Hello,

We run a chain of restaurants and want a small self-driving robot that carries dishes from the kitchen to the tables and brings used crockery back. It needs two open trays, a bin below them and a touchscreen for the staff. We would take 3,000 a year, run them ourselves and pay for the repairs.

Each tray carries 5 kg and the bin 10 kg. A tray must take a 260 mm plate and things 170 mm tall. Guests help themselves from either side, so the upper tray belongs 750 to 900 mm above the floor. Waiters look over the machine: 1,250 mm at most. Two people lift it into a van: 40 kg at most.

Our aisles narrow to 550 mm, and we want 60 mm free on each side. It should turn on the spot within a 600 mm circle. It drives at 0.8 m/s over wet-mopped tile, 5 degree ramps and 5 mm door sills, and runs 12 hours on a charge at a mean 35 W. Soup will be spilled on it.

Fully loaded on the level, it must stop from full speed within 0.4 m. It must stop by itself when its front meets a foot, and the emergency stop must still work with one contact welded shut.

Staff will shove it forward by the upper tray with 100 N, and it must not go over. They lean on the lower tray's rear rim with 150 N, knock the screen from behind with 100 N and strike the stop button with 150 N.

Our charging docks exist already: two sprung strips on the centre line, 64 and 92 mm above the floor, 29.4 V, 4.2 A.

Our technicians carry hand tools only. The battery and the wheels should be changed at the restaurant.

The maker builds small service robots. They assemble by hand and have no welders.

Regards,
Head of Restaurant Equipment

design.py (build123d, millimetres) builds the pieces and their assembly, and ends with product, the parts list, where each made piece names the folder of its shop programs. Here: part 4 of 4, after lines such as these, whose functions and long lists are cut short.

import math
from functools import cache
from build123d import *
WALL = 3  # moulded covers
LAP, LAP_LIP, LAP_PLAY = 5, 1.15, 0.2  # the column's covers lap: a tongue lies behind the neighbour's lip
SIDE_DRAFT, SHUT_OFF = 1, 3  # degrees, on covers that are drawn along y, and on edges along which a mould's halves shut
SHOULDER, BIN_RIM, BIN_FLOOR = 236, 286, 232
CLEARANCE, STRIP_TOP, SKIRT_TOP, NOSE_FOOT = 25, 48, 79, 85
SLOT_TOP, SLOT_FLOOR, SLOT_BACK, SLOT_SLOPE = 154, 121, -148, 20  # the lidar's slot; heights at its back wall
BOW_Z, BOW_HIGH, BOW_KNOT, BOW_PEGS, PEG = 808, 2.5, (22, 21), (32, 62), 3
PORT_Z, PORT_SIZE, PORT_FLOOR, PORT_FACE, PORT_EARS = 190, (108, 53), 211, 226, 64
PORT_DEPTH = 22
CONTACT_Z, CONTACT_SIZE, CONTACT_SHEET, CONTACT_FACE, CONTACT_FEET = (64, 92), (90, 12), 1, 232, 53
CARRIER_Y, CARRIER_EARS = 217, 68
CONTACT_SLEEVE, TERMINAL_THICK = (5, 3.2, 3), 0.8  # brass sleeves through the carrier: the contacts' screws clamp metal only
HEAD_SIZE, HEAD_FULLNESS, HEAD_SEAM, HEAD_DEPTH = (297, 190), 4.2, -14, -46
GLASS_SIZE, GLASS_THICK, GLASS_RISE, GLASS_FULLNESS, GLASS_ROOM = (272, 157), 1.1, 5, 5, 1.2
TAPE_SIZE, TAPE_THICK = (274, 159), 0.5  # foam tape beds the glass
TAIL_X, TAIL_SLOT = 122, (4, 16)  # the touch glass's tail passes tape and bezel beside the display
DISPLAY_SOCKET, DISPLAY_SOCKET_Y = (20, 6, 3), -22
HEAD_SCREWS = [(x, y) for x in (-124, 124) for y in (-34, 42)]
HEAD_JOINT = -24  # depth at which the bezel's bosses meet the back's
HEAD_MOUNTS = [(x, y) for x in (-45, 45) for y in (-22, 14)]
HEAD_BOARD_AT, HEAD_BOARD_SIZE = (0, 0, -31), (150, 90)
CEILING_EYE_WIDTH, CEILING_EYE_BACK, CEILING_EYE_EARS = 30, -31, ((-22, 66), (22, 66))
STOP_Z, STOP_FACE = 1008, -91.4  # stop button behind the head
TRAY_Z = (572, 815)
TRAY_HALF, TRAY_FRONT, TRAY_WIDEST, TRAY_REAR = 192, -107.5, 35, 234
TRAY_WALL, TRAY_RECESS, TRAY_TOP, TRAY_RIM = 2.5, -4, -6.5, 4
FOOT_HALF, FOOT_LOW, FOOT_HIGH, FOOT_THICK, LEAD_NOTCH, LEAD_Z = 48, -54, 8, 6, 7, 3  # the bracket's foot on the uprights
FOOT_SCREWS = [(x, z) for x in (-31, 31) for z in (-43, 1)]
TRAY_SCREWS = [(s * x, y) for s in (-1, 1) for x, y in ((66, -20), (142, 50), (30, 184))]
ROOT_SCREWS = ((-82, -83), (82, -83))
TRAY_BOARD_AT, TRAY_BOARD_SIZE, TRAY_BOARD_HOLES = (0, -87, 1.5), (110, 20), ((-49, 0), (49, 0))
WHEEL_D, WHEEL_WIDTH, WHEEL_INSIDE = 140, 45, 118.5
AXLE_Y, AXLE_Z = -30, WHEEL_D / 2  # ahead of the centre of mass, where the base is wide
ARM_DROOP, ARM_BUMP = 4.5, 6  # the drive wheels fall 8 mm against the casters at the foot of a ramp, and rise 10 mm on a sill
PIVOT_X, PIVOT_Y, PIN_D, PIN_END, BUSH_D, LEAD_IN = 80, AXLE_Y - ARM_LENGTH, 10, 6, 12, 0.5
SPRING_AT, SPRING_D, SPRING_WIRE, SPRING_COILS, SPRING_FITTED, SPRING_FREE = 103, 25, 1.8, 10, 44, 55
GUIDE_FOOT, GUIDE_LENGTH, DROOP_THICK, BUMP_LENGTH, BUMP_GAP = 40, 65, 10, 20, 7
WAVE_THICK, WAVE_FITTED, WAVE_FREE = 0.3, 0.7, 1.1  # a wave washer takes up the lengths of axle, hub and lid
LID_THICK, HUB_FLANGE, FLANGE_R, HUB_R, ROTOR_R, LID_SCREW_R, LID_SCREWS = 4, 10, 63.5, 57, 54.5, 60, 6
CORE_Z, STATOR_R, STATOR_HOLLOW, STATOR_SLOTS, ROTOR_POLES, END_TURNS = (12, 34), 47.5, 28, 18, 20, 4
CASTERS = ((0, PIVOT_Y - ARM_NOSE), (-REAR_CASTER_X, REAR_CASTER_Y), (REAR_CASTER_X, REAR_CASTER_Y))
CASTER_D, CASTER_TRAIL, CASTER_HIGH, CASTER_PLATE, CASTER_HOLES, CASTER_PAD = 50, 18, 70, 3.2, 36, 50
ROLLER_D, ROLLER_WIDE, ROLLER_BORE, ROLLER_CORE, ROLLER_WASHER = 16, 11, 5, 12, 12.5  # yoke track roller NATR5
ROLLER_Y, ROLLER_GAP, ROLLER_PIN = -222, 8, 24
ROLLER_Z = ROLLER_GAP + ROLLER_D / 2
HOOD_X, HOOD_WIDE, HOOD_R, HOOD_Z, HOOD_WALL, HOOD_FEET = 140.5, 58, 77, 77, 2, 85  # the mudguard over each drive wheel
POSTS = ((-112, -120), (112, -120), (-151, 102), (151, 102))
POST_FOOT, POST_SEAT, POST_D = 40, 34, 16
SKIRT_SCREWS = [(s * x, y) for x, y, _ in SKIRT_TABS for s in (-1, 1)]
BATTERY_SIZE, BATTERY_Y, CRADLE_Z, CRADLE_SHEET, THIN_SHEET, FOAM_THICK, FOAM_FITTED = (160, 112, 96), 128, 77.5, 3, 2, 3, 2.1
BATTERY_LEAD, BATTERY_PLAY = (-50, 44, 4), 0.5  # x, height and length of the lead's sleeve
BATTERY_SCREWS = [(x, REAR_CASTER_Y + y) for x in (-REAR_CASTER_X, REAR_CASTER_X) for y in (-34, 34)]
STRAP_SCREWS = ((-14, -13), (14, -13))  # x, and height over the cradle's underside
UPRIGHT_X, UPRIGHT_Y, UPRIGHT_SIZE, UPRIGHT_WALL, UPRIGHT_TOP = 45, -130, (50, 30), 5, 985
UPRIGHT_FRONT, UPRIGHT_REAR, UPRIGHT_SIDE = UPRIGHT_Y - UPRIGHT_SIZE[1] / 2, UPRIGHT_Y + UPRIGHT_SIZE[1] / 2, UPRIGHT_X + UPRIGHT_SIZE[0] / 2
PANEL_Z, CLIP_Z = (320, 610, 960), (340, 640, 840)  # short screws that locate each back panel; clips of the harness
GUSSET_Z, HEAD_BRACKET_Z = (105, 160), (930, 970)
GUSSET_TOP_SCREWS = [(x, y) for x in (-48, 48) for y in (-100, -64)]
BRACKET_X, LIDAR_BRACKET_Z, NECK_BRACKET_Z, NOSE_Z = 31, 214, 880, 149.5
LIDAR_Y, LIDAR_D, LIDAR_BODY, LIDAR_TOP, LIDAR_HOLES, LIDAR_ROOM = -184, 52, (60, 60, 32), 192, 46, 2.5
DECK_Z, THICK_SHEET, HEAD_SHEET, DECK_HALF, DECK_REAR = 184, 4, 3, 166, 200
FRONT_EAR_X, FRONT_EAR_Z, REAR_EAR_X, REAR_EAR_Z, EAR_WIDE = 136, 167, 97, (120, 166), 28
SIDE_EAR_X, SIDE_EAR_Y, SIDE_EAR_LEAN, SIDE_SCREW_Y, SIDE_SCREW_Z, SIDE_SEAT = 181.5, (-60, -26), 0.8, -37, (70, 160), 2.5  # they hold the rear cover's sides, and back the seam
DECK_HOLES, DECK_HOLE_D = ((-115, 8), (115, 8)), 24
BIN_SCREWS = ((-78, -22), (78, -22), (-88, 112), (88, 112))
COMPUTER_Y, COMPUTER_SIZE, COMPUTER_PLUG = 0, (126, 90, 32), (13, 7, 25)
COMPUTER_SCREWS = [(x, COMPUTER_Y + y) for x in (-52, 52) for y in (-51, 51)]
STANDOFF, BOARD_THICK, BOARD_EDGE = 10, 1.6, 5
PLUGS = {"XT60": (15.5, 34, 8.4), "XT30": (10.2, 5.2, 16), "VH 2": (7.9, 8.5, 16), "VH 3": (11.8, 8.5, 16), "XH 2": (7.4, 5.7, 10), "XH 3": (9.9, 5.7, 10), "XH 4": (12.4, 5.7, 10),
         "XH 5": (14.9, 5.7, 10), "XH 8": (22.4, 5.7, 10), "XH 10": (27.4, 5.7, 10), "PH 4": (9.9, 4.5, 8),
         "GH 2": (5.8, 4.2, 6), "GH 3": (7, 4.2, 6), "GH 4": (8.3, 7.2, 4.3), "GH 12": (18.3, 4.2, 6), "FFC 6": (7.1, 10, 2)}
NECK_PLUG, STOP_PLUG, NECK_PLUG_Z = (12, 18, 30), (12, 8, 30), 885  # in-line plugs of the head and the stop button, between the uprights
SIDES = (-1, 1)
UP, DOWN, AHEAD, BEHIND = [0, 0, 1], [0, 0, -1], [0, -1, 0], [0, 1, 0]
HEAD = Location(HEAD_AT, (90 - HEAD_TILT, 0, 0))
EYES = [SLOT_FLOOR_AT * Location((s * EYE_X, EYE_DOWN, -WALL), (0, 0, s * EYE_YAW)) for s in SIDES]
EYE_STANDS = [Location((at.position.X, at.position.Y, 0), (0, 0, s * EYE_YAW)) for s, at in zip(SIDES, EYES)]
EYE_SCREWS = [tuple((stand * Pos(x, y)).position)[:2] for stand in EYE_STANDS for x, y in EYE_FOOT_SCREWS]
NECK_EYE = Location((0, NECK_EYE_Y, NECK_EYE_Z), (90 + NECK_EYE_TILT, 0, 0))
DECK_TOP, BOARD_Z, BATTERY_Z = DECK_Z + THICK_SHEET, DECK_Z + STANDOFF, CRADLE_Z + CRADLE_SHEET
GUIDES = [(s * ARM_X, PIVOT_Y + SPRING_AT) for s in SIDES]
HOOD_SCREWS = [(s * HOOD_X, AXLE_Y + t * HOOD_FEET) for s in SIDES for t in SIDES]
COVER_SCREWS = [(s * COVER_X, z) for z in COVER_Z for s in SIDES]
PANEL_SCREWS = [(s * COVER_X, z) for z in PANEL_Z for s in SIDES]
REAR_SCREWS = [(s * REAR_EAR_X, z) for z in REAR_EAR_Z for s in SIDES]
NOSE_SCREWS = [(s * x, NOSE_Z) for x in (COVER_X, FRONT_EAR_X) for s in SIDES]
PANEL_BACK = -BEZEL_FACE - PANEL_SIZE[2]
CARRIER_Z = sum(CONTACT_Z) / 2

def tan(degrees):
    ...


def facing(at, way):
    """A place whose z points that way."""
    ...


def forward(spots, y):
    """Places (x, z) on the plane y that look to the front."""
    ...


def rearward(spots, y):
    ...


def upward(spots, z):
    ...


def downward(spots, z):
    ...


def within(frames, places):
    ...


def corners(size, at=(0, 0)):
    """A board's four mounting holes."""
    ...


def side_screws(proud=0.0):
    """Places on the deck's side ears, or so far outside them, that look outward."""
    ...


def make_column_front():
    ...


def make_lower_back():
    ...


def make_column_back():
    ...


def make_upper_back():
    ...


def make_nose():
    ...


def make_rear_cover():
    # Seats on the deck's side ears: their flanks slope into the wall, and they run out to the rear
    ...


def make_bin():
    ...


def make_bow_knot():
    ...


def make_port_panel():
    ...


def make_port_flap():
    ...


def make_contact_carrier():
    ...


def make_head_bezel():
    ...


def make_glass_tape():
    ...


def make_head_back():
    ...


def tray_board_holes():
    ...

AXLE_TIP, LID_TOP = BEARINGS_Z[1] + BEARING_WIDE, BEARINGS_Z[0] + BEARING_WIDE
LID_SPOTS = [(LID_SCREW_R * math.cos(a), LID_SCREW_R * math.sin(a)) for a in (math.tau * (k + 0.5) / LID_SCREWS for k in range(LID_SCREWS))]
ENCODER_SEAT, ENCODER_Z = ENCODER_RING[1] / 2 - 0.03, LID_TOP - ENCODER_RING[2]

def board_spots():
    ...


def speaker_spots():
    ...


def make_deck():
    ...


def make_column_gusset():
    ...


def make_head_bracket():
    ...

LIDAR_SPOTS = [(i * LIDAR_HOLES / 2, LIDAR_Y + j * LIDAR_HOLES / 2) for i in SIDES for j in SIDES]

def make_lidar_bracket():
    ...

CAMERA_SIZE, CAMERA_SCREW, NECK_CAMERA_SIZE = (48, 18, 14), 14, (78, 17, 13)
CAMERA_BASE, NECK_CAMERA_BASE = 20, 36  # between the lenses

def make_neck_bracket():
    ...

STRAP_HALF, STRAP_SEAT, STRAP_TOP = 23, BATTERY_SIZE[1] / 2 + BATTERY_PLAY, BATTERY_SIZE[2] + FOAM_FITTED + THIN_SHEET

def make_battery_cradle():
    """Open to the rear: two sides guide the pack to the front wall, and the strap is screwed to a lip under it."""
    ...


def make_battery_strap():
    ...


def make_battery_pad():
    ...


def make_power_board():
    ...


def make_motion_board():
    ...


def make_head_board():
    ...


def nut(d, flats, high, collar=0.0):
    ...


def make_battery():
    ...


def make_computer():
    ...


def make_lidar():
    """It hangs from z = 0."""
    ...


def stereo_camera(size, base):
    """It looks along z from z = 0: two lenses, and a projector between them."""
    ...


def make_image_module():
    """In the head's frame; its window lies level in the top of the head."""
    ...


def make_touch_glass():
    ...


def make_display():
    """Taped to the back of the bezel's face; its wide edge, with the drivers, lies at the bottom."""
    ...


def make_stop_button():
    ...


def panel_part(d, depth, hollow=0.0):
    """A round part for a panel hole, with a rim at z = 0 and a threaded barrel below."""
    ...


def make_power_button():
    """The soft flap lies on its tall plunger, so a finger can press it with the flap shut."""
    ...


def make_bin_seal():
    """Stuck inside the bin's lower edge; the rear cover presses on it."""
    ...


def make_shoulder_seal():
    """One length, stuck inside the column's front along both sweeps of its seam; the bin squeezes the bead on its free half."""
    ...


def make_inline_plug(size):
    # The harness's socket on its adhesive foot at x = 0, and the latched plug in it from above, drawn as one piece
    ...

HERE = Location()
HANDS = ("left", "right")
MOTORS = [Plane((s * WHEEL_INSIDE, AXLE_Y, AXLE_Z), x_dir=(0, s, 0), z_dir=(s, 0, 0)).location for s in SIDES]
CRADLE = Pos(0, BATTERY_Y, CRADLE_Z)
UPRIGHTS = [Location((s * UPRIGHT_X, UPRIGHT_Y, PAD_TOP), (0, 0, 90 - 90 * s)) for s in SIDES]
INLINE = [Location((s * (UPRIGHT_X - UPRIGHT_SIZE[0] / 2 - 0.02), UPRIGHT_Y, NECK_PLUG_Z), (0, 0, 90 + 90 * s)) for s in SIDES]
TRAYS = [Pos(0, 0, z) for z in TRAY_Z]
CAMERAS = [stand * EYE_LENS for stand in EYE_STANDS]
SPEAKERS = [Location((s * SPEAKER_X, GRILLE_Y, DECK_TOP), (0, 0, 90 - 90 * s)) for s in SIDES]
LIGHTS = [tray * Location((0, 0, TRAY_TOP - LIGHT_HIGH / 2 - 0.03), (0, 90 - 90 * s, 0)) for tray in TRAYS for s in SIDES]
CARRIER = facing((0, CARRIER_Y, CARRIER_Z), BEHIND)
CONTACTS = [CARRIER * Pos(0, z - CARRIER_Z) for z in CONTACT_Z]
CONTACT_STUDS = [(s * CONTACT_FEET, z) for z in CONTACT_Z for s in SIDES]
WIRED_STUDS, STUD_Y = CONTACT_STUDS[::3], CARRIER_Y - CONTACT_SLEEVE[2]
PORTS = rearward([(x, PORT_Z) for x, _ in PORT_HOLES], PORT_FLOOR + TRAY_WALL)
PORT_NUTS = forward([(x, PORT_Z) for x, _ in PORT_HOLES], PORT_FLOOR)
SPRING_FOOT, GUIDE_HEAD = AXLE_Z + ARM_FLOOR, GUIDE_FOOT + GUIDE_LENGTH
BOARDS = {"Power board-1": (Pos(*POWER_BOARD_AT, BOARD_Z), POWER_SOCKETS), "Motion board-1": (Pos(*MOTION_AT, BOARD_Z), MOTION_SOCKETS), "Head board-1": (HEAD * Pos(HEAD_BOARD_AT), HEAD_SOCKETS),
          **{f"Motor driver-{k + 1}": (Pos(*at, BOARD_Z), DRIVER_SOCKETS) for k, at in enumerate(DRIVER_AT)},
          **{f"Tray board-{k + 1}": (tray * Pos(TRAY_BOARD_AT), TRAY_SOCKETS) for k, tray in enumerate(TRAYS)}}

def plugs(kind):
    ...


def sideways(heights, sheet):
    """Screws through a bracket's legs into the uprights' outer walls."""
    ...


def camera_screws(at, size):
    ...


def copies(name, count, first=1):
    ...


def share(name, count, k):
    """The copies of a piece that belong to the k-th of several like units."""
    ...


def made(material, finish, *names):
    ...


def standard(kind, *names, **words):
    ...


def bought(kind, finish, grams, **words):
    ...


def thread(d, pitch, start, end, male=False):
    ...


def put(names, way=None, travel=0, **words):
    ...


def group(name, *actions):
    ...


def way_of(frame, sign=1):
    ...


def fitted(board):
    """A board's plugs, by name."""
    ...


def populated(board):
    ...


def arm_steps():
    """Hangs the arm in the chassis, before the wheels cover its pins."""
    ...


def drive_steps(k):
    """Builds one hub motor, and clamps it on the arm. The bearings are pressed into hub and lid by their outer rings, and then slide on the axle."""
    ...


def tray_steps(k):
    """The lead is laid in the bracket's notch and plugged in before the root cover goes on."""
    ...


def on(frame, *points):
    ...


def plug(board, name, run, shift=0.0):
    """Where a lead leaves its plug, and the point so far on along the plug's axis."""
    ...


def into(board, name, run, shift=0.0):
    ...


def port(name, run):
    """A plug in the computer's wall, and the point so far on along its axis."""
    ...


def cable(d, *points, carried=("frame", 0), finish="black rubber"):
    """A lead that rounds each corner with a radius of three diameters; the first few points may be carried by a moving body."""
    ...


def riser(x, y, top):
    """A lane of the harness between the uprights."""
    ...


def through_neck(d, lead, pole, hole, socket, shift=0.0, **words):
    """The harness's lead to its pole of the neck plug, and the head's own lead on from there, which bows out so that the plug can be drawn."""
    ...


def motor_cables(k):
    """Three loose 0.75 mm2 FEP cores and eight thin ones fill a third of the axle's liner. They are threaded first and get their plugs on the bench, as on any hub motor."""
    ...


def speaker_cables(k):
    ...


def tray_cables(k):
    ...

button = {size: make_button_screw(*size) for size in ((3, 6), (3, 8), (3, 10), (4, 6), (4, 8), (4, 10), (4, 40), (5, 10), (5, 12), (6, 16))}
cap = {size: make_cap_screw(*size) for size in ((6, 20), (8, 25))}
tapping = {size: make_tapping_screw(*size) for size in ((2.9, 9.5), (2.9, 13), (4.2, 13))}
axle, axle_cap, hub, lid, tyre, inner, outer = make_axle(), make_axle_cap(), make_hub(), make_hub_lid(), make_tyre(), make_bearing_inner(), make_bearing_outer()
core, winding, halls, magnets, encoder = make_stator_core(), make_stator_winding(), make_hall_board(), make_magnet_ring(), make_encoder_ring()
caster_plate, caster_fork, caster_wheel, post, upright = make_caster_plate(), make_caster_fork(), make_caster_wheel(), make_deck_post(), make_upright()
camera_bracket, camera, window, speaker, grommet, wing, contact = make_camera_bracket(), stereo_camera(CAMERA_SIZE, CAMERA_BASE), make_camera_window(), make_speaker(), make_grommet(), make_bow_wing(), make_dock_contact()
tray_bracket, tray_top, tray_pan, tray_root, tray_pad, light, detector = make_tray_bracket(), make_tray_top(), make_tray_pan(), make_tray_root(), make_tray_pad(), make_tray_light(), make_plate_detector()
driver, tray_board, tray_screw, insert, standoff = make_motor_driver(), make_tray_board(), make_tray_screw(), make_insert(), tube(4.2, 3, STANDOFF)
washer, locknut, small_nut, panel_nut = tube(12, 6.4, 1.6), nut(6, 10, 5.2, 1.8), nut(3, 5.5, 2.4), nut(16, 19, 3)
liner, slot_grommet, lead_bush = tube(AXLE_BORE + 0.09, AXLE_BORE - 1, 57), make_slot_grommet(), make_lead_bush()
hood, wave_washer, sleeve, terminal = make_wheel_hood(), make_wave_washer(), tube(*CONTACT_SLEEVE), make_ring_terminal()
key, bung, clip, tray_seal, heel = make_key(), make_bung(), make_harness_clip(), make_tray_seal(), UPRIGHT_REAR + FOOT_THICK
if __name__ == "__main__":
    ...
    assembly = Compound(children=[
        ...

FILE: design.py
        *[at * Pos(0, 0, LID_TOP - (WAVE_FREE - WAVE_FITTED) / 2) * wave_washer for at in MOTORS],  # Wave washer
        *[at * hub for at in MOTORS],  # Hub
        *[at * Pos(0, 0, CORE_Z[0] - 1) * magnets for at in MOTORS],  # Magnet ring
        *[at * lid for at in MOTORS],  # Hub lid
        *[at * Pos(0, 0, ENCODER_Z) * encoder for at in MOTORS],  # Encoder ring
        *[at * button[3, 10] for at in within(MOTORS, downward(LID_SPOTS, 0))],  # Lid screw
        *[at * tyre for at in MOTORS],  # Tyre
        *[Location((s * HOOD_X, AXLE_Y, 0), (0, 0, 90 - 90 * s)) * hood for s in SIDES],  # Wheel hood
        *[at * button[4, 8] for at in upward(HOOD_SCREWS, STRIP_TOP + HOOD_WALL)],  # Hood screw
        *[at * upright for at in UPRIGHTS],  # Upright
        *[at * cap[8, 25] for at in downward([(s * UPRIGHT_X, UPRIGHT_Y) for s in SIDES], CASTER_HIGH)],  # Upright screw
        HERE * make_column_gusset(),  # Column gusset-1
        *[at * button[5, 10] for at in sideways(GUSSET_Z, THICK_SHEET)],  # Gusset screw
        *[at * button[4, 8] for at in upward(GUSSET_TOP_SCREWS, DECK_TOP)],  # Web screw
        *[Pos(UPRIGHT_SIZE[0] / 2 - UPRIGHT_X + 0.02, UPRIGHT_Y, z) * clip for z in CLIP_Z],  # Harness clip
        *[at * post for at in upward(POSTS, POST_FOOT)],  # Deck post
        *[at * cap[6, 20] for at in downward(POSTS, POST_SEAT)],  # Post screw
        CRADLE * make_battery_cradle(),  # Battery cradle-1
        *[at * button[4, 10] for at in upward(BATTERY_SCREWS, BATTERY_Z)],  # Cradle screw
        Pos(0, BATTERY_Y, BATTERY_Z) * make_battery(),  # Battery-1
        Pos(0, BATTERY_Y, BATTERY_Z + BATTERY_SIZE[2]) * make_battery_pad(),  # Battery pad-1
        Pos(0, BATTERY_Y, BATTERY_Z) * make_battery_strap(),  # Battery strap-1
        *[CRADLE * at * button[4, 8] for at in rearward(STRAP_SCREWS, STRAP_SEAT + THIN_SHEET)],  # Strap screw
        *[stand * camera_bracket for stand in EYE_STANDS],  # Camera bracket
        *[at * camera for at in CAMERAS],  # Lower camera
        HERE * make_neck_bracket(),  # Neck bracket-1
        NECK_EYE * stereo_camera(NECK_CAMERA_SIZE, NECK_CAMERA_BASE),  # Neck camera-1
        *[at * button[3, 6] for at in [p for eye in CAMERAS for p in camera_screws(eye, CAMERA_SIZE)] + camera_screws(NECK_EYE, NECK_CAMERA_SIZE)],  # Camera screw
        HERE * make_lidar_bracket(),  # Lidar bracket-1
        Pos(0, LIDAR_Y, LIDAR_TOP) * make_lidar(),  # Lidar-1
        *[at * button[3, 8] for at in upward(LIDAR_SPOTS, LIDAR_TOP + THIN_SHEET)],  # Lidar screw
        *[at * button[4, 8] for at in upward(EYE_SCREWS, STRIP_TOP + THIN_SHEET) + forward([(s * BRACKET_X, z) for z in (LIDAR_BRACKET_Z, NECK_BRACKET_Z) for s in SIDES], UPRIGHT_FRONT - THIN_SHEET)],  # Bracket screw
        HERE * make_deck(),  # Deck-1
        *[at * button[6, 16] for at in upward(POSTS, DECK_TOP)],  # Deck screw
        *[at * standoff for at in upward(board_spots(), DECK_Z)],  # Standoff
        *[at * grommet for at in upward(DECK_HOLES, DECK_Z)],  # Grommet
        BOARDS["Power board-1"][0] * make_power_board(),  # Power board-1
        *[BOARDS[name][0] * driver for name in copies("Motor driver", 2)],  # Motor driver
        BOARDS["Motion board-1"][0] * make_motion_board(),  # Motion board-1
        *[at * button[3, 6] for at in upward(board_spots(), BOARD_Z + BOARD_THICK)],  # Board screw
        Pos(0, COMPUTER_Y, DECK_TOP) * make_computer(),  # Computer-1
        *[at * speaker for at in SPEAKERS],  # Speaker
        *[at * button[4, 6] for at in upward(COMPUTER_SCREWS + speaker_spots(), DECK_TOP + THIN_SHEET)],  # Unit screw
        HERE * make_nose(),  # Nose-1
        *[at * window for at in EYES],  # Camera window
        *[at * button[4, 8] for at in forward(NOSE_SCREWS, SLOT_BACK - 0.1)],  # Nose screw
        HERE * make_column_front(),  # Column front-1
        *[at * insert for at in rearward(COVER_SCREWS + [(s * FRONT_EAR_X, FRONT_EAR_Z) for s in SIDES], UPRIGHT_FRONT)],  # Insert
        *[at * button[4, 10] for at in rearward([(s * FRONT_EAR_X, FRONT_EAR_Z) for s in SIDES], UPRIGHT_FRONT + THICK_SHEET)],  # Ear screw
        Pos(0, 0, BOW_Z) * make_bow_knot(),  # Bow knot-1
        *[Location((0, 0, BOW_Z), (0, 90 - 90 * s, 0)) * wing for s in SIDES],  # Bow wing
        HERE * make_rear_cover(),  # Rear cover-1
        *[at * button[4, 8] for at in rearward(REAR_SCREWS, DECK_REAR + WALL)],  # Rear screw
        *[at * button[4, 8] for at in side_screws(SIDE_SEAT)],  # Side screw
        HERE * make_port_panel(),  # Port panel-1
        HERE * make_port_flap(),  # Port flap-1
        PORTS[0] * make_power_button(),  # Power button-1
        PORTS[1] * panel_part(12, PORT_DEPTH, 9),  # Service socket-1
        PORTS[2] * panel_part(16, PORT_DEPTH, 10),  # Charging socket-1
        *[at * panel_nut for at in PORT_NUTS[::2]],  # Panel nut
        PORT_NUTS[1] * nut(12, 15, 3),  # Socket nut-1
        *[at * tapping[2.9, 9.5] for at in forward([(s * PORT_EARS, PORT_Z) for s in SIDES], PORT_FLOOR)],  # Panel screw
        CARRIER * make_contact_carrier(),  # Contact carrier-1
        *[at * contact for at in CONTACTS],  # Dock contact
        *[at * sleeve for at in forward(CONTACT_STUDS, CARRIER_Y)],  # Contact sleeve
        *[at * button[3, 10] for at in rearward(CONTACT_STUDS, CARRIER_Y + CONTACT_SHEET)],  # Contact screw
        *[at * terminal for at in forward(WIRED_STUDS, STUD_Y)],  # Ring terminal
        *[facing((x, STUD_Y - TERMINAL_THICK * ((x, z) in WIRED_STUDS), z), AHEAD) * small_nut for x, z in CONTACT_STUDS],  # Contact nut
        *[at * tapping[2.9, 9.5] for at in forward([(s * CARRIER_EARS, CARRIER_Z) for s in SIDES], CARRIER_Y - TRAY_WALL)],  # Carrier screw
        HERE * make_bin(),  # Bin-1
        HERE * make_bin_seal(),  # Bin seal-1
        HERE * make_shoulder_seal(),  # Shoulder seal-1
        *[at * button[4, 8] for at in upward(BIN_SCREWS, DECK_TOP + WALL)],  # Bin screw
        *[at * bung for at in upward(BIN_SCREWS, BIN_FLOOR)],  # Bung
        HERE * make_lower_back(),  # Lower back-1
        HERE * make_column_back(),  # Column back-1
        *[at * tray_seal for at in within(TRAYS, rearward([(0, (FOOT_LOW + FOOT_HIGH) / 2)], UPRIGHT_REAR - 1))],  # Tray seal
        HERE * make_upper_back(),  # Upper back-1
        *[at * button[4, 8] for at in rearward(PANEL_SCREWS, UPRIGHT_REAR + 2.5)],  # Back screw
        *[at * button[4, 40] for at in rearward(COVER_SCREWS, UPRIGHT_REAR + 2.5)],  # Cover screw
        facing((0, STOP_FACE, STOP_Z), BEHIND) * make_stop_button(),  # Stop button-1
        facing((0, STOP_FACE - 4.4, STOP_Z), AHEAD) * nut(22, 26, 4),  # Stop nut-1
        HEAD * make_head_bracket(),  # Head bracket-1
        *[at * button[5, 10] for at in sideways(HEAD_BRACKET_Z, HEAD_SHEET)],  # Neck screw
        HEAD * make_head_back(),  # Head back-1
        *[HEAD * at * tapping[4.2, 13] for at in downward(HEAD_MOUNTS, HEAD_DEPTH - HEAD_SHEET)],  # Mount screw
        BOARDS["Head board-1"][0] * make_head_board(),  # Head board-1
        HEAD * make_image_module(),  # Image module-1
        *[HEAD * at * tapping[2.9, 9.5] for at in upward(corners(HEAD_BOARD_SIZE), HEAD_BOARD_AT[2] + BOARD_THICK) + upward(CEILING_EYE_EARS, CEILING_EYE_BACK + 0.5)],  # Head board screw
        HEAD * make_head_bezel(),  # Head bezel-1
        HEAD * Pos(0, GLASS_RISE, -GLASS_THICK - TAPE_THICK) * make_glass_tape(),  # Glass tape-1
        HEAD * make_touch_glass(),  # Touch glass-1
        HEAD * make_display(),  # Display-1
        *[HEAD * at * tapping[2.9, 13] for at in downward(HEAD_SCREWS, HEAD_JOINT - 2.5)],  # Head screw
        *[at * tray_bracket for at in TRAYS],  # Tray bracket
        *[at * button[5, 12] for at in within(TRAYS, [facing((x, heel - (abs(z - TRAY_TOP) - 3) * tan(1), z), BEHIND) for x, z in FOOT_SCREWS])],  # Foot screw
        *[at * lead_bush for at in TRAYS],  # Lead bush
        *[at * tray_top for at in TRAYS],  # Tray top
        *[at * tray_pan for at in TRAYS],  # Tray pan
        *[at * tray_root for at in TRAYS],  # Tray root
        *[at * tray_pad for at in TRAYS],  # Tray pad
        *[at * tray_screw for at in within(TRAYS, upward(TRAY_SCREWS, TRAY_RECESS))],  # Tray screw
        *[at * tapping[2.9, 13] for at in within(TRAYS, downward(ROOT_SCREWS, TRAY_TOP))],  # Root screw
        *[BOARDS[name][0] * tray_board for name in copies("Tray board", 2)],  # Tray board
        *[at * tapping[2.9, 9.5] for at in within(TRAYS, upward(tray_board_holes(), TRAY_BOARD_AT[2] + BOARD_THICK))],  # Tray board screw
        *[at * light for at in LIGHTS],  # Tray light
        *[at * detector for at in TRAYS],  # Plate detector
        *[pair for pair in plugs("XT60")],  # Plug XT60
        *[pair for pair in plugs("XT30")],  # Plug XT30
        *[pair for pair in plugs("VH 2")],  # Plug VH 2
        *[pair for pair in plugs("VH 3")],  # Plug VH 3
        *[pair for pair in plugs("XH 2")],  # Plug XH 2
        *[pair for pair in plugs("XH 3")],  # Plug XH 3
        *[pair for pair in plugs("XH 4")],  # Plug XH 4
        *[pair for pair in plugs("XH 5")],  # Plug XH 5
        *[pair for pair in plugs("XH 8")],  # Plug XH 8
        *[pair for pair in plugs("XH 10")],  # Plug XH 10
        *[pair for pair in plugs("PH 4")],  # Plug PH 4
        *[pair for pair in plugs("GH 2")],  # Plug GH 2
        *[pair for pair in plugs("GH 3")],  # Plug GH 3
        *[pair for pair in plugs("GH 4")],  # Plug GH 4
        *[pair for pair in plugs("GH 12")],  # Plug GH 12
        *[pair for pair in plugs("FFC 6")],  # Plug FFC 6
        INLINE[0] * make_inline_plug(NECK_PLUG),  # Neck plug-1
        INLINE[1] * make_inline_plug(STOP_PLUG),  # Stop plug-1
    ])

    WHITE, DARK, BLACK, ALLOY = "white plastic", "#424346 plastic", "black plastic", "aluminium"
    POWER, MOTION, SCREEN = "Power board-1", "Motion board-1", "Head board-1"
    CASTER, MOTOR = "swivel caster 50 mm, polyurethane, 40 kg", "frameless outer-rotor motor 24 V 100 W, 1 N m per A, 1.3 ohm, with 3.3 V Hall sensors and encoder head"
    TRACK_ROLLER = "yoke track roller NATR5-PP 5 x 16 x 12, sealed, black zinc plated, 3 kN"
    PLACES, CARRIERS = ("front", "left rear", "right rear"), ("arm", "frame", "frame")
    FLAP_ROOT = PORT_Z + PORT_SIZE[1] / 2 - 7
    camera_taps = lambda size: [thread(3, 0.5, (s * CAMERA_SCREW, 0, -size[2]), (s * CAMERA_SCREW, 0, 6 - size[2])) for s in SIDES]
    barrel = lambda d: [thread(d, 1, (0, 0, 0), (0, 0, -12), True)]

    product = {
        "name": "Keenon DinerBot T8 delivery robot",
        "yearly": 3000,
        "pieces": {
            **made("ABS", WHITE, "Column front", "Nose", "Skirt", "Rear cover", "Head bezel", "Head back", "Tray pan", "Tray root"),
            **made("ABS", DARK, "Lower back", "Column back", "Upper back", "Bin", "Tray top", "Port panel"),
            **made("ABS", BLACK, "Bow knot", "Bow wing", "Contact carrier", "Wheel hood"),
            **made("PC", BLACK, "Camera window"),
            **made("silicone", "#505154 rubber", "Tray pad"),
            **made("rubber EPDM", "black rubber", "Bumper strip"),
            **made("rubber EPDM", "#d9dadb rubber", "Port flap"),
            **made("rubber NR", "black rubber", "Tyre"),
            **made("TPU", "#c98a2b rubber", "Bump stop"),
            **made("foam", "black rubber", "Battery pad", "Glass tape", "Droop stop", "Tray seal"),
            **made("aluminium A380", "black paint", "Chassis"),
            **made("aluminium A380", ALLOY, "Suspension arm", "Hub", "Hub lid", "Tray bracket"),
            **made("aluminium 6063-T6", ALLOY, "Upright"),
            **made("steel C45", "steel", "Axle"),
            **made("free-cutting steel 11SMnPb30", "zinc steel", "Pivot pin", "Spring cap", "Deck post"),
            **made("spring steel", "blackened steel", "Spring"),
            **made("mild steel S235", "zinc steel", "Deck", "Axle cap", "Column gusset", "Head bracket"),
            **made("steel DC01", "zinc steel", "Lidar bracket", "Camera bracket", "Neck bracket", "Battery cradle", "Battery strap"),
            **made("brass C260", "chrome", "Dock contact"),  # bright nickel
            **made("FR4", "green plastic", "Power board", "Motor driver", "Motion board", "Head board", "Tray board"),
            # Screws of hub lids, axle caps, guide bolts, casters, posts and uprights go in with medium thread-locker
            **standard("ISO7380 M3x6", "Camera screw", "Board screw"),
            **standard("ISO7380 M3x8", "Lidar screw"),
            **standard("ISO7380 M3x10", "Lid screw", "Contact screw"),
            **standard("ISO7380 M4x6", "Unit screw"),
            **standard("ISO7380 M4x8", "Bracket screw", "Web screw", "Bin screw", "Back screw", "Hood screw", "Strap screw"),
            **standard("ISO7380 M4x8", "Nose screw", "Rear screw", "Side screw", finish="zinc steel"),
            **standard("ISO7380 M4x10", "Skirt screw", "Ear screw", "Cradle screw"),
            **standard("ISO7380 M4x40", "Cover screw"),
            **standard("ISO7380 M5x10", "Caster screw", "Gusset screw", "Neck screw"),
            **standard("ISO7380 M5x12", "Foot screw"),
            **standard("ISO7380 M6x16", "Deck screw"),
            **standard("ISO4762 M6x20", "Axle screw", "Post screw"),  # tightened to 5 N m
            **standard("ISO4762 M8x25", "Upright screw"),
            **standard("TAPPING 2.9x9.5", "Panel screw", "Carrier screw", "Head board screw", "Tray board screw"),
            **standard("TAPPING 2.9x13", "Head screw", "Root screw"),
            **standard("TAPPING 4.2x13", "Mount screw"),
            **standard("ISO7089 M6", "Pivot washer"),
            **standard("ISO7040 M6", "Pivot nut"),
            **standard("ISO4032 M3", "Contact nut"),
            **standard(f"ISO2338 {ROLLER_BORE}x{ROLLER_PIN}", "Roller pin"),
            **standard("INSERT M4x8", "Insert"),
            **standard("STANDOFF M3x10", "Standoff"),
            **standard("BEARING 6002", "Bearing inner", "Bearing outer"),

            "Tray screw": bought("countersunk thread-forming screw 3 x 14", "zinc steel", 0.8, threads=[thread(3, -1.3, (0, 0, -1.5), (0, 0, -14), True)]),
            "Guide bolt": bought(f"shoulder screw ISO 7379 10 x {GUIDE_LENGTH}, M8", "blackened steel", 54, threads=[thread(8, 1.25, (0, 0, 0), (0, 0, -13), True)]),
            "Key": bought("parallel key DIN 6885 A 5 x 5 x 10", "steel", 1.7, material="steel C45"),
            "Wave washer": bought("wave spring washer 15.3 x 19 x 0.3, for preloading a bearing", "blackened steel", 0.25, material="spring steel", flexible=True),
            "Contact sleeve": bought("brass spacer 3.2 x 5 x 3", "brass", 0.3, material="brass C360"),
            "Ring terminal": bought("crimp ring terminal M3, 1.5 mm2", "steel", 0.6, material="copper"),
            "Pivot bush": bought("flanged polymer plain bearing 10 x 12 x 5", "#4a4a4a plastic", 0.5, material="acetal (POM)"),
            "Caster plate": bought(CASTER, "zinc steel", 105, material="mild steel S235"),
            "Caster fork": bought(CASTER, "zinc steel", 95, material="mild steel S235"),
            "Caster wheel": bought(CASTER, "#55575a plastic", 55),
            "Roller core": bought(TRACK_ROLLER, "blackened steel", 5, material="bearing steel 100Cr6"),
            "Nose roller": bought(TRACK_ROLLER, "blackened steel", 9, material="bearing steel 100Cr6"),
            "Stator core": bought(MOTOR, "steel", 560, material="electrical steel M400-50A"),
            "Stator winding": bought(MOTOR, "copper", 390, material="copper"),
            "Hall board": bought(MOTOR, "green plastic", 6),
            "Magnet ring": bought(MOTOR, "steel", 370),
            "Encoder ring": bought("radial magnetic encoder ring 39 x 44, 64 pole pairs", BLACK, 6),
            "Battery": bought("lithium battery 25.9 V 20.8 Ah with protection board and thermistor", "#2b4a8c plastic", 3600),
            "Computer": bought("fanless navigation computer 12 V 12 W", ALLOY, 520, material="aluminium 6063-T6"),
            "Speaker": bought("boxed speaker 4 ohm 3 W", BLACK, 55),
            "Lidar": bought("2D lidar 20 m, 5 V 2.5 W", BLACK, 190, threads=[thread(3, 0.5, (x, y - LIDAR_Y, 0), (x, y - LIDAR_Y, -7)) for x, y in LIDAR_SPOTS]),
            "Lower camera": bought("stereo depth camera, USB 5 V 1.5 W", BLACK, 30, threads=camera_taps(CAMERA_SIZE)),
            "Neck camera": bought("wide stereo depth camera, USB 5 V 2 W", BLACK, 45, threads=camera_taps(NECK_CAMERA_SIZE)),
            "Image module": bought("infrared ceiling camera 120 degrees, USB 5 V 0.8 W", BLACK, 30),
            "Touch glass": bought("capacitive touch glass for a 10.1 inch display, 5 V, with its controller on a flat tail", BLACK, 115, material="glass"),
            "Display": bought("10.1 inch display module 1280 x 800, 5 V", "#15181f plastic", 230),
            "Tape switch": bought("safety tape switch 16 mm, four wires, fail-safe", "black rubber", 105),
            **{name: bought("self-adhesive EPDM strip 14 x 3", "black rubber", grams, material="rubber EPDM") for name, grams in (("Skirt seal", 25), ("Bin seal", 34))},
            "Shoulder seal": bought("self-adhesive EPDM strip 14 x 3, with a bead", "black rubber", 28, material="rubber EPDM"),
            "Tray light": bought("LED light bar 12 V 1 W", "#dfe8f2 plastic", 4),
            "Plate detector": bought("infrared reflective sensor 5 V, open collector", BLACK, 4),
            "Stop button": bought("emergency stop button 22 mm, latching, two normally closed direct-opening contacts linked in series, 5 A", "#c0281e plastic", 45, threads=[thread(22, 1.5, (0, 0, 0), (0, 0, -16), True)]),
            "Stop nut": bought("panel nut M22 x 1.5", BLACK, 2, threads=[thread(22, 1.5, (0, 0, 0), (0, 0, 4))]),
            "Power button": bought("latching push switch 16 mm, 36 V 2 A", "steel", 15, threads=barrel(16)),
            "Service socket": bought("panel socket USB-C, 12 mm", BLACK, 6, threads=barrel(12)),
            "Charging socket": bought("panel socket 16 mm, 2 poles, 7 A", "steel", 14, threads=barrel(16)),
            "Panel nut": bought("panel nut M16 x 1", "steel", 2.5, threads=[thread(16, 1, (0, 0, 0), (0, 0, 3))]),
            "Socket nut": bought("panel nut M12 x 1", "steel", 2, threads=[thread(12, 1, (0, 0, 0), (0, 0, 3))]),
            "Grommet": bought("rubber grommet for a 24 mm hole", "black rubber", 2, material="rubber"),
            "Slot grommet": bought("oval rubber grommet 6.5 x 11", "black rubber", 0.2, material="rubber"),
            "Lead bush": bought("open rubber grommet for a 7 mm notch", "black rubber", 0.2, material="rubber"),
            "Bung": bought("rubber blanking plug for a 10 mm hole", "#424346 rubber", 0.5, material="rubber"),
            "Harness clip": bought("self-adhesive nylon harness clip", WHITE, 2, material="PA6"),
            "Neck plug": bought("keyed in-line plug and socket, 10 poles, 5 A, on a self-adhesive foot", BLACK, 6),
            "Stop plug": bought("keyed in-line plug and socket, 2 poles, 5 A, on a self-adhesive foot", BLACK, 3),
            "Axle liner": bought("PTFE sleeve 8 x 7", WHITE, 1.4, material="PTFE"),
            **{f"Plug {kind}": bought(f"keyed plug and socket {kind}", "#e8c21a plastic" if "XT" in kind else WHITE, round(math.prod(size) / 800, 1)) for kind, size in PLUGS.items()},
        },
        "bodies": {
            "frame": ["Chassis-1"],
            "arm": ["Suspension arm-1", "Caster plate-1", *[copy for name in ("Pivot bush", "Axle screw", "Bearing inner", "Caster screw") for copy in copies(name, 4)],
                    *[copy for name in ("Axle cap", "Axle", "Axle liner", "Slot grommet", "Key", "Stator core", "Stator winding", "Hall board", "Wave washer") for copy in copies(name, 2)]],
            **{f"{hand} wheel": [f"{name}-{k + 1}" for name in ("Hub", "Hub lid", "Tyre", "Magnet ring", "Encoder ring")]
               + share("Bearing outer", 2, k) + share("Lid screw", LID_SCREWS, k) for k, hand in enumerate(HANDS)},
            **{f"{place} fork": [f"Caster fork-{k + 1}"] for k, place in enumerate(PLACES)},
            **{f"{place} roller": [f"Caster wheel-{k + 1}"] for k, place in enumerate(PLACES)},
            "nose roller": ["Nose roller-1"],
        },
        "joins": [
            *[[f"{a}-{n}", f"{b}-{n}", how] for n in (1, 2) for a, b, how in (("Axle liner", "Axle", "press"), ("Slot grommet", "Axle", "press"), ("Lead bush", "Tray bracket", "glue"),
                                                                               ("Key", "Axle", "press"), ("Stator core", "Axle", "press"), ("Magnet ring", "Hub", "glue"), ("Tyre", "Hub", "glue"), ("Encoder ring", "Hub lid", "glue"),
                                                                               ("Bump stop", "Guide bolt", "press"), ("Droop stop", "Guide bolt", "press"), ("Tray pad", "Tray top", "rests"), ("Plate detector", "Tray top", "glue"))],
            ["Roller pin-1", "Roller core-1", "press"],
            *[[name, "Suspension arm-1", "press"] for name in copies("Pivot bush", 4)],
            *[[f"Tray light-{j + 1}", f"Tray top-{j // 2 + 1}", "glue"] for j in range(4)],
            *[[f"Bearing outer-{j + 1}", f"{('Hub lid', 'Hub')[j % 2]}-{j // 2 + 1}", "press"] for j in range(4)],
            *[[name, "Deck-1", "press"] for name in copies("Standoff", 16)],  # self-clinching
            *[[name, "Column front-1", "press"] for name in copies("Insert", 8)],  # knurled, and melted in
            *[[name, "Bin-1", "press"] for name in copies("Bung", 4)],
            *[[name, "Contact carrier-1", "press"] for name in copies("Contact sleeve", 4)],
            *[[name, "Upright-1", "glue"] for name in copies("Harness clip", 3)],
            *[[name, "Column front-1", "glue"] for name in ["Bow knot-1", *copies("Bow wing", 2)]],
            *[[name, "Nose-1", "glue"] for name in copies("Camera window", 2)],
            *[[name, board, "solder"] for board in BOARDS for name in fitted(board)],  # the socket is soldered, and its plug pulls out
            *[[name, "Column back-1", "glue"] for name in copies("Tray seal", 2)],
            ["Bin seal-1", "Bin-1", "glue"], ["Shoulder seal-1", "Column front-1", "glue"], ["Neck plug-1", "Upright-1", "glue"], ["Stop plug-1", "Upright-2", "glue"],
            ["Tape switch-1", "Chassis-1", "glue"], ["Bumper strip-1", "Chassis-1", "glue"], ["Battery pad-1", "Battery-1", "glue"],
            ["Glass tape-1", "Head bezel-1", "glue"], ["Touch glass-1", "Glass tape-1", "glue"], ["Display-1", "Head bezel-1", "glue"], ["Port flap-1", "Port panel-1", "glue"], ["Skirt seal-1", "Skirt-1", "glue"],
        ],
        "joints": [
            {"name": "suspension", "type": "hinge", "on": "frame", "moves": "arm", "at": [0, PIVOT_Y, AXLE_Z], "axis": [1, 0, 0], "range": [-ARM_DROOP, ARM_BUMP]},
            *[{"name": f"{hand} drive", "type": "hinge", "on": "arm", "moves": f"{hand} wheel", "at": [s * (WHEEL_INSIDE + WHEEL_WIDTH / 2), AXLE_Y, AXLE_Z], "axis": [1, 0, 0]} for s, hand in zip(SIDES, HANDS)],
            *[{"name": f"{place} swivel", "type": "hinge", "on": body, "moves": f"{place} fork", "at": [x, y, 60], "axis": UP} for (x, y), place, body in zip(CASTERS, PLACES, CARRIERS)],
            *[{"name": f"{place} caster", "type": "hinge", "on": f"{place} fork", "moves": f"{place} roller", "at": [x, y + CASTER_TRAIL, CASTER_D / 2], "axis": [1, 0, 0]} for (x, y), place in zip(CASTERS, PLACES)],
            {"name": "nose roller", "type": "hinge", "on": "frame", "moves": "nose roller", "at": [0, ROLLER_Y, ROLLER_Z], "axis": [1, 0, 0]},
        ],
        "stops": [{"joint": "suspension", "at": at, "between": ["Suspension arm-1", stop]} for at, stop in ((ARM_BUMP, "Spring cap-1"), (-ARM_DROOP, "Chassis-1"))],
        "bends": [[name, "Suspension arm-1"] for name in copies("Bump stop", 2) + copies("Droop stop", 2)],
        "springs": [{"copy": f"Spring-{k + 1}", "from": ["frame", [x, y, SPRING_FOOT + SPRING_FITTED]], "to": ["arm", [x, y, SPRING_FOOT]]} for k, (x, y) in enumerate(GUIDES)],
        "limbs": [{"name": "flap", "of": "Port flap-1", "box": [[-60, PORT_FACE - 3, PORT_Z - 30], [60, PORT_FACE + 4, FLAP_ROOT]], "at": [0, PORT_FACE + WALL + 1, FLAP_ROOT], "axis": [1, 0, 0], "range": [0, 170]}],
        "drives": [{"joint": f"{hand} drive", "by": [f"Stator core-{k + 1}", f"Magnet ring-{k + 1}"], "rated": 4, "peak": 10, "speed": 655, "brake": False} for k, hand in enumerate(HANDS)],
        "rolls": {"along": AHEAD, "wheels": [*[[f"{hand} drive", f"Tyre-{k + 1}"] for k, hand in enumerate(HANDS)], *[[f"{place} caster", f"Caster wheel-{k + 1}"] for k, place in enumerate(PLACES)]]},
        "tools": [*[{"on": f"Tray top-{k + 1}", "at": [0, 65, z], "payload_kg": 5} for k, z in enumerate(TRAY_Z)], {"on": "Bin-1", "at": [0, 55, BIN_FLOOR], "payload_kg": 10}],
        "carries": [{"on": ["Tray top-1"], "newtons": 49}, {"on": ["Tray top-2"], "newtons": 49}, {"on": ["Bin-1"], "newtons": 98}],
        # Rails: battery 25.9 V, 20 A fuse -> power board. From there:
        #   motor bus 25.9 V, 2 x 8 A at peak, through two 30 A relays in series; the second closes once a third relay, a 0.63 A fuse and 10 ohm have charged the drivers' capacitors
        #     -> two motor drivers, which measure each phase in its low side and limit it to 10 A (10 N m; 4 A rated) -> hub motors;
        #   12 V, 1.6 of 3 A -> computer, whose USB feeds lidar and stereo cameras;
        #   12 V, 1.4 of 3 A -> relay coils, head board (1.5 A fuse; its own 5 V feeds display, touch glass, image module and speakers), motion board, and through this the drivers' logic
        #     and the tray boards (each behind 4.7 ohm and a 0.3 A fuse, so that a short in a tray leaves the rail up).
        # Stop: the stop button, with two contacts in series, opens all three relays' coils, so two open contacts lie in every path to the bus. Their control passes through the four-wire tape switch, so a touch,
        #   a cut lead or a pulled plug opens them, and so do a reset of the motion board and the charger's cord. The motion board reads both loops, commands the stop over CAN too,
        #   also when a push above the strip stalls a wheel, keeps the relays open until staff restart it, and finds a welded contact by the bus voltage. The drivers' logic stays up
        #   and brakes with the windings, chopped to 2.5 A (71 N, under the 95 N that lift the rear casters; 0.26 m from full speed, loaded); a diode round the relays returns that
        #   current to the battery. It gathers speed at 0.5 m/s2. There is no holding brake, and no fan.
        # Inputs: Hall sensors and encoder, on 3.3 V -> their motor driver -> motion board by CAN; stop loop, tape switch, plate detectors, battery, dock and charger voltage,
        #   charging current -> motion board -> computer -> head board; touch glass -> head board, by I2C.
        # Charging, 29.4 V, 4.2 A, 7 A fuse, two diodes an inlet: from the socket, or from the dock contacts through a relay that the dock's own voltage closes, also on a flat robot.
        #   The robot finds the dock by lidar, turns, backs the last 0.3 m on its encoders, and stops when the contacts show voltage.
        "cables": [
            cable(6, *on(facing((BATTERY_LEAD[0], BATTERY_Y + BATTERY_SIZE[1] / 2 + BATTERY_LEAD[2], BATTERY_Z + BATTERY_LEAD[1]), BEHIND), (0, 0, 0), (0, 0, 22)), *into(POWER, "battery", 19), finish="red rubber"),
            cable(4.5, *plug(POWER, "left bus", 15), (-92, 10, 226.6), *into("Motor driver-1", "bus", 15), finish="red rubber"),
            cable(4.5, *plug(POWER, "right bus", 15), (-10, 54, 226.6), (76, 54, 226.6), *into("Motor driver-2", "bus", 15), finish="red rubber"),
            *motor_cables(0), *motor_cables(1),
            cable(2.5, *plug(MOTION, "left can", 8), (67, -2, 211), (67, -80, 211), (-70, -80, 211), *into("Motor driver-1", "can", 8)),
            cable(2.5, *plug(MOTION, "right can", 8), (131, 4, 213.6), *into("Motor driver-2", "can", 8)),
            cable(3.5, *plug(POWER, "motion", 11), *into(MOTION, "power", 11)),
            cable(3.5, *plug(POWER, "computer", 11), (-26, 56, 222), (-60, 58, 212), (-102, 60, 204), *port("supply", 14)[::-1]),
            cable(2.5, *plug(MOTION, "host", 12), (97, 12, 217.6), *port("host", 9)[::-1]),
            cable(2.5, (181, -51, 41), (181, -46.5, 41), (172, -38.5, 41), (174, -38.5, 150), (160, -20, 174), (120, 12, 172), (120, 12, 218), *into(MOTION, "bumper", 12)),
            cable(3.5, *port("lidar", 50), (0, -138, 176), (0, LIDAR_Y + 30, 176)),
            *[cable(3.5, *port(f"{hand} camera", 16), (s * 80, -104, 201), (s * 80, -139, 201), (s * 84, -139, 112), (s * 118, -142, 92), *on(at, (s * 35, 0, -7), (s * 24, 0, -7)))
              for s, hand, at in zip(SIDES, HANDS, CAMERAS)],
            cable(3.5, *port("neck camera", 22), *riser(-15, -136, 812), (-15, -152, 840), *on(NECK_EYE, (-15, -24.5, -6.5), (-15, -NECK_CAMERA_SIZE[1] / 2, -6.5))),
            *through_neck(2, [*plug(POWER, "head", 10), (-15, -96, 221.6), *riser(-15, -127, 855)], (5, 4), (-5, -54), "power"),
            *through_neck(2, [*port("head", 22), *riser(0, -134, 855)], (5, -2), (-2, -49), "link"),
            cable(3, *plug(POWER, "stop", 16.5), (-8, -96, 222), *riser(-8, -123, 855), *on(INLINE[1], (7, 0, -8), (7, 0, 0))),
            # The stop button's own lead lies in a loop, and is plugged with the upper back held 150 mm off
            cable(3, *on(INLINE[1], (7, 0, STOP_PLUG[2]), (7, 0, 60)), (15, -116, 994), (60, -116, 996), (60, -133, STOP_Z), (0, -133, STOP_Z), (0, STOP_FACE - 32, STOP_Z)),
            *speaker_cables(0), *speaker_cables(1),
            *tray_cables(0), *tray_cables(1),
            # The rear cover's leads lie in loops, and are plugged with the cover held 100 mm off
            cable(2.5, *on(PORTS[0], (0, 0, -PORT_DEPTH), (0, 0, -PORT_DEPTH - 12)), (-30, 184, 214.6), (-100, 184, 214.6), (-100, 166, 214.6), *into(POWER, "button", 9)),
            cable(3, *on(PORTS[1], (0, 0, -PORT_DEPTH), (0, 0, -PORT_DEPTH - 14)), (0, 192, 222), (-116, 186, 222), (-116, 160, 222), (-60, 150, 222), (-60, 122, 222), (-106, 70, 216), *port("service", 18)[::-1]),
            cable(4, *on(PORTS[2], (0, 0, -PORT_DEPTH), (0, 0, -PORT_DEPTH - 15)), (30, 182, 224), (112, 182, 224), (112, 155, 224), *into(POWER, "charger", 12.4), finish="red rubber"),
            *[cable(2.5, *[(x, STUD_Y - 2, z + up) for up in (13, 17)], (x, 198, z + 34), *[(u + x / 25, 197 + x / 25, v) for u, v in ((-20, 128), (-20, 146), (66, 146), (66, 164), (14, 164), (14, 220))],
                    *into(POWER, "dock", 8.4, math.copysign(2, x)), finish=colour)
              for (x, z), colour in zip(WIRED_STUDS, ("red rubber", "black rubber"))],
            # The display's lead and the touch glass's tail lie in loops, and are plugged with the bezel held 100 mm off
            cable(1.5, *plug(SCREEN, "display", 10), *on(HEAD, (-80, 36, -13.4), (-80, 4, -13.4), *[(0, y, PANEL_BACK - DISPLAY_SOCKET[2] / 2) for y in (4, DISPLAY_SOCKET_Y + DISPLAY_SOCKET[1] / 2)])),
            cable(0.3, *on(HEAD, *[(x, GLASS_RISE, z) for x, z in ((TAIL_X, -GLASS_THICK), (TAIL_X, -11), (40, -11), (40, -19), (86, -19))]), *into(SCREEN, "touch", 12), finish="#c98a2b plastic"),
            cable(2, *plug(SCREEN, "ceiling", 8), *on(HEAD, (10, 48, -20), (10, 58, -20))),
        ],
        # The head is closed on the bench with its own leads hanging out to the neck plug. The others are threaded and plugged as each unit goes in
        "order": [
            put("Chassis-1"), put(["Roller core-1", "Nose roller-1"], AHEAD, 30), put("Roller pin-1", [1, 0, 0], 40),  # a C-frame press backs the far lug
            put("Tape switch-1", UP, 70), put("Bumper strip-1", UP, 70),
            *arm_steps(), *drive_steps(0), *drive_steps(1),
            *[put([f"Caster {part}-{n}" for part in ("plate", "fork", "wheel")], DOWN, 80) for n in (1, 2, 3)], put(copies("Caster screw", 3) + copies("Caster screw", 8, 5), DOWN, 90),
            put("Caster screw-4", path=[[0, 0, -12], [22, 0, 0], [0, 0, -70]]),  # it lies over the trailing wheel, which is swung aside for the key
            put("Battery cradle-1", UP, 120), put(copies("Cradle screw", 4), UP, 130),
            put(copies("Upright", 2), UP, 80), put(copies("Upright screw", 2), DOWN, 100), put([*copies("Harness clip", 3), "Neck plug-1", "Stop plug-1"], BEHIND, 40),
            put("Column gusset-1", UP, 900), put(copies("Gusset screw", 2), [-1, 0, 0], 140), put(copies("Gusset screw", 2, 3), [1, 0, 0], 140),
            put(copies("Deck post", 4), UP, 150), put(copies("Post screw", 4), DOWN, 60),
            group("skirt", put("Skirt-1"), put("Skirt seal-1", UP, 20)), put("@skirt", path=[[0, 0, 100], [0, -220, 0]]), put(copies("Skirt screw", len(SKIRT_SCREWS)), UP, 150),
            *[step for k, at in enumerate(CAMERAS) for step in (
                group(f"{HANDS[k]} camera", put(f"Camera bracket-{k + 1}"), put(f"Lower camera-{k + 1}", way_of(at), 25), put(share("Camera screw", 2, k), way_of(at, -1), 12)), put(f"@{HANDS[k]} camera", UP, 150))],
            put(copies("Bracket screw", 4), UP, 150),
            *[populated(board) for board in (POWER, MOTION, "Motor driver-1", "Motor driver-2")],
            group("deck", put("Deck-1"), put(copies("Standoff", 16), DOWN, 90), put(copies("Grommet", 2), UP, 20), put(["Computer-1", *copies("Speaker", 2)], UP, 50), put(copies("Unit screw", 8), UP, 50),
                  put(["@power board-1", "@motion board-1", "@motor driver-1", "@motor driver-2"], UP, 50), put(copies("Board screw", 16), UP, 50)),
            put("@deck", UP, 900), put(copies("Deck screw", 4) + copies("Web screw", 4), UP, 60),
            group("nose", put("Nose-1"), *[put(f"Camera window-{k + 1}", DOWN, 40) for k in range(2)]), put("@nose", AHEAD, 200), put(copies("Nose screw", 4), AHEAD, 110),
            group("lidar", put("Lidar-1"), put("Lidar bracket-1", UP, 20), put(copies("Lidar screw", 4), UP, 40)), put("@lidar", AHEAD, 100),
            group("neck camera", put("Neck bracket-1"), put("Neck camera-1", way_of(NECK_EYE), 25), put(copies("Camera screw", 2, 5), way_of(NECK_EYE, -1), 15)), put("@neck camera", AHEAD, 100),
            put(copies("Bracket screw", 4, 5), AHEAD, 110),
            group("column front", put("Column front-1"), put(copies("Insert", 8), BEHIND, 110), put("Shoulder seal-1", BEHIND, 200), put(["Bow knot-1", *copies("Bow wing", 2)], AHEAD, 60)),
            put("@column front", [0, -1, round(tan(SIDE_DRAFT), 4)], 200), put(copies("Ear screw", 2), BEHIND, 380),
            populated(SCREEN), group("screen", put("Head bezel-1"), put("Glass tape-1", way_of(HEAD), 20), put("Touch glass-1", way_of(HEAD), 20), put("Display-1", way_of(HEAD, -1), 30)),
            group("head", put("Head back-1"), put("Head bracket-1", way_of(HEAD, -1), 20), put(copies("Mount screw", 4), way_of(HEAD, -1), 80), put(["@head board-1", "Image module-1"], way_of(HEAD), 30),
                  put(copies("Head board screw", 6), way_of(HEAD), 40), put("@screen", way_of(HEAD), 30), put(copies("Head screw", 4), way_of(HEAD, -1), 40)),
            put("@head", UP, 120), put(copies("Neck screw", 2), [-1, 0, 0], 40), put(copies("Neck screw", 2, 3), [1, 0, 0], 40),
            group("port", put("Port panel-1"), put(["Power button-1", "Service socket-1", "Charging socket-1"], BEHIND, 40), put([*copies("Panel nut", 2), "Socket nut-1"], AHEAD, 25), put("Port flap-1", BEHIND, 15)),
            group("contacts", put("Contact carrier-1"), put(copies("Contact sleeve", 4), AHEAD, 10), put(copies("Dock contact", 2), BEHIND, 20), put(copies("Contact screw", 4), BEHIND, 25),
                  put(copies("Ring terminal", 2), AHEAD, 10), put(copies("Contact nut", 4), AHEAD, 10)),
            group("rear cover", put("Rear cover-1"), put(["@port", "@contacts"], AHEAD, 300), put(copies("Panel screw", 2) + copies("Carrier screw", 2), AHEAD, 300)),
            group("bin", put("Bin-1"), put("Bin seal-1", DOWN, 60)), put("@bin", path=[[0, LAP + 1, 0], [0, 2, 52], [0, 430, 0]]), put(copies("Bin screw", 4), UP, 120), put(copies("Bung", 4), UP, 30),
            group("column back", put("Column back-1"), put(copies("Tray seal", 2), AHEAD, 60)), put("@column back", BEHIND, 430), put(share("Cover screw", 2, 1) + share("Back screw", 2, 1), BEHIND, 80),
            *tray_steps(0), *tray_steps(1),
            group("upper back", put("Upper back-1"), put("Stop button-1", BEHIND, 45), put("Stop nut-1", AHEAD, 90)),
            put(["Lower back-1", "@upper back"], BEHIND, 430), put([copy for name in ("Cover screw", "Back screw") for k in (0, 2) for copy in share(name, 2, k)], BEHIND, 80),
            # The pack goes in last, so that all is wired dead; it comes out again with only the rear cover and the strap off
            group("battery", put("Battery-1"), put("Battery pad-1", UP, 20)), put("@battery", BEHIND, 200), put("Battery strap-1", BEHIND, 200), put(copies("Strap screw", 2), BEHIND, 80),
            put("@rear cover", BEHIND, 300), put(copies("Rear screw", 4), BEHIND, 40), *[put(share("Side screw", 2, k), way_of(side_screws()[2 * k]), 20) for k in range(2)],
        ],
        "show": [
            {"light": True, "seconds": 0.3},
            {"move": {"roll": 620}, "seconds": 2},
            {"move": {"front swivel": 90, "left rear swivel": -60, "right rear swivel": -120}, "seconds": 0.8},
            {"move": {"front swivel": 180, "left rear swivel": -180, "right rear swivel": -180}, "seconds": 0.6},
            {"move": {"roll": 0}, "seconds": 1.8},
            {"move": {"flap": 150}, "seconds": 0.6},
        ],
        # Loads: staff push the robot by its upper tray, lean on a tray's rim, knock the head, and strike the stop button
        "spec": {"size": [468, 384, 1111], "grams": 34000, "volts": 25.9, "watts": 35, "run_hours": 12,
                 "loads": [{"on": "Tray top-2", "newtons": 100, "way": AHEAD, "at": [0, TRAY_REAR, TRAY_Z[1] - 3]}, {"on": "Tray top-1", "newtons": 150, "way": DOWN, "at": [0, TRAY_REAR - 10, TRAY_Z[0] + TRAY_RECESS]},
                           {"on": "Head back-1", "newtons": 100, "way": way_of(HEAD), "at": [round(v) for v in on(HEAD, (110, 0, HEAD_DEPTH))[0]]}, {"on": "Stop button-1", "newtons": 150, "way": AHEAD}]},
    }
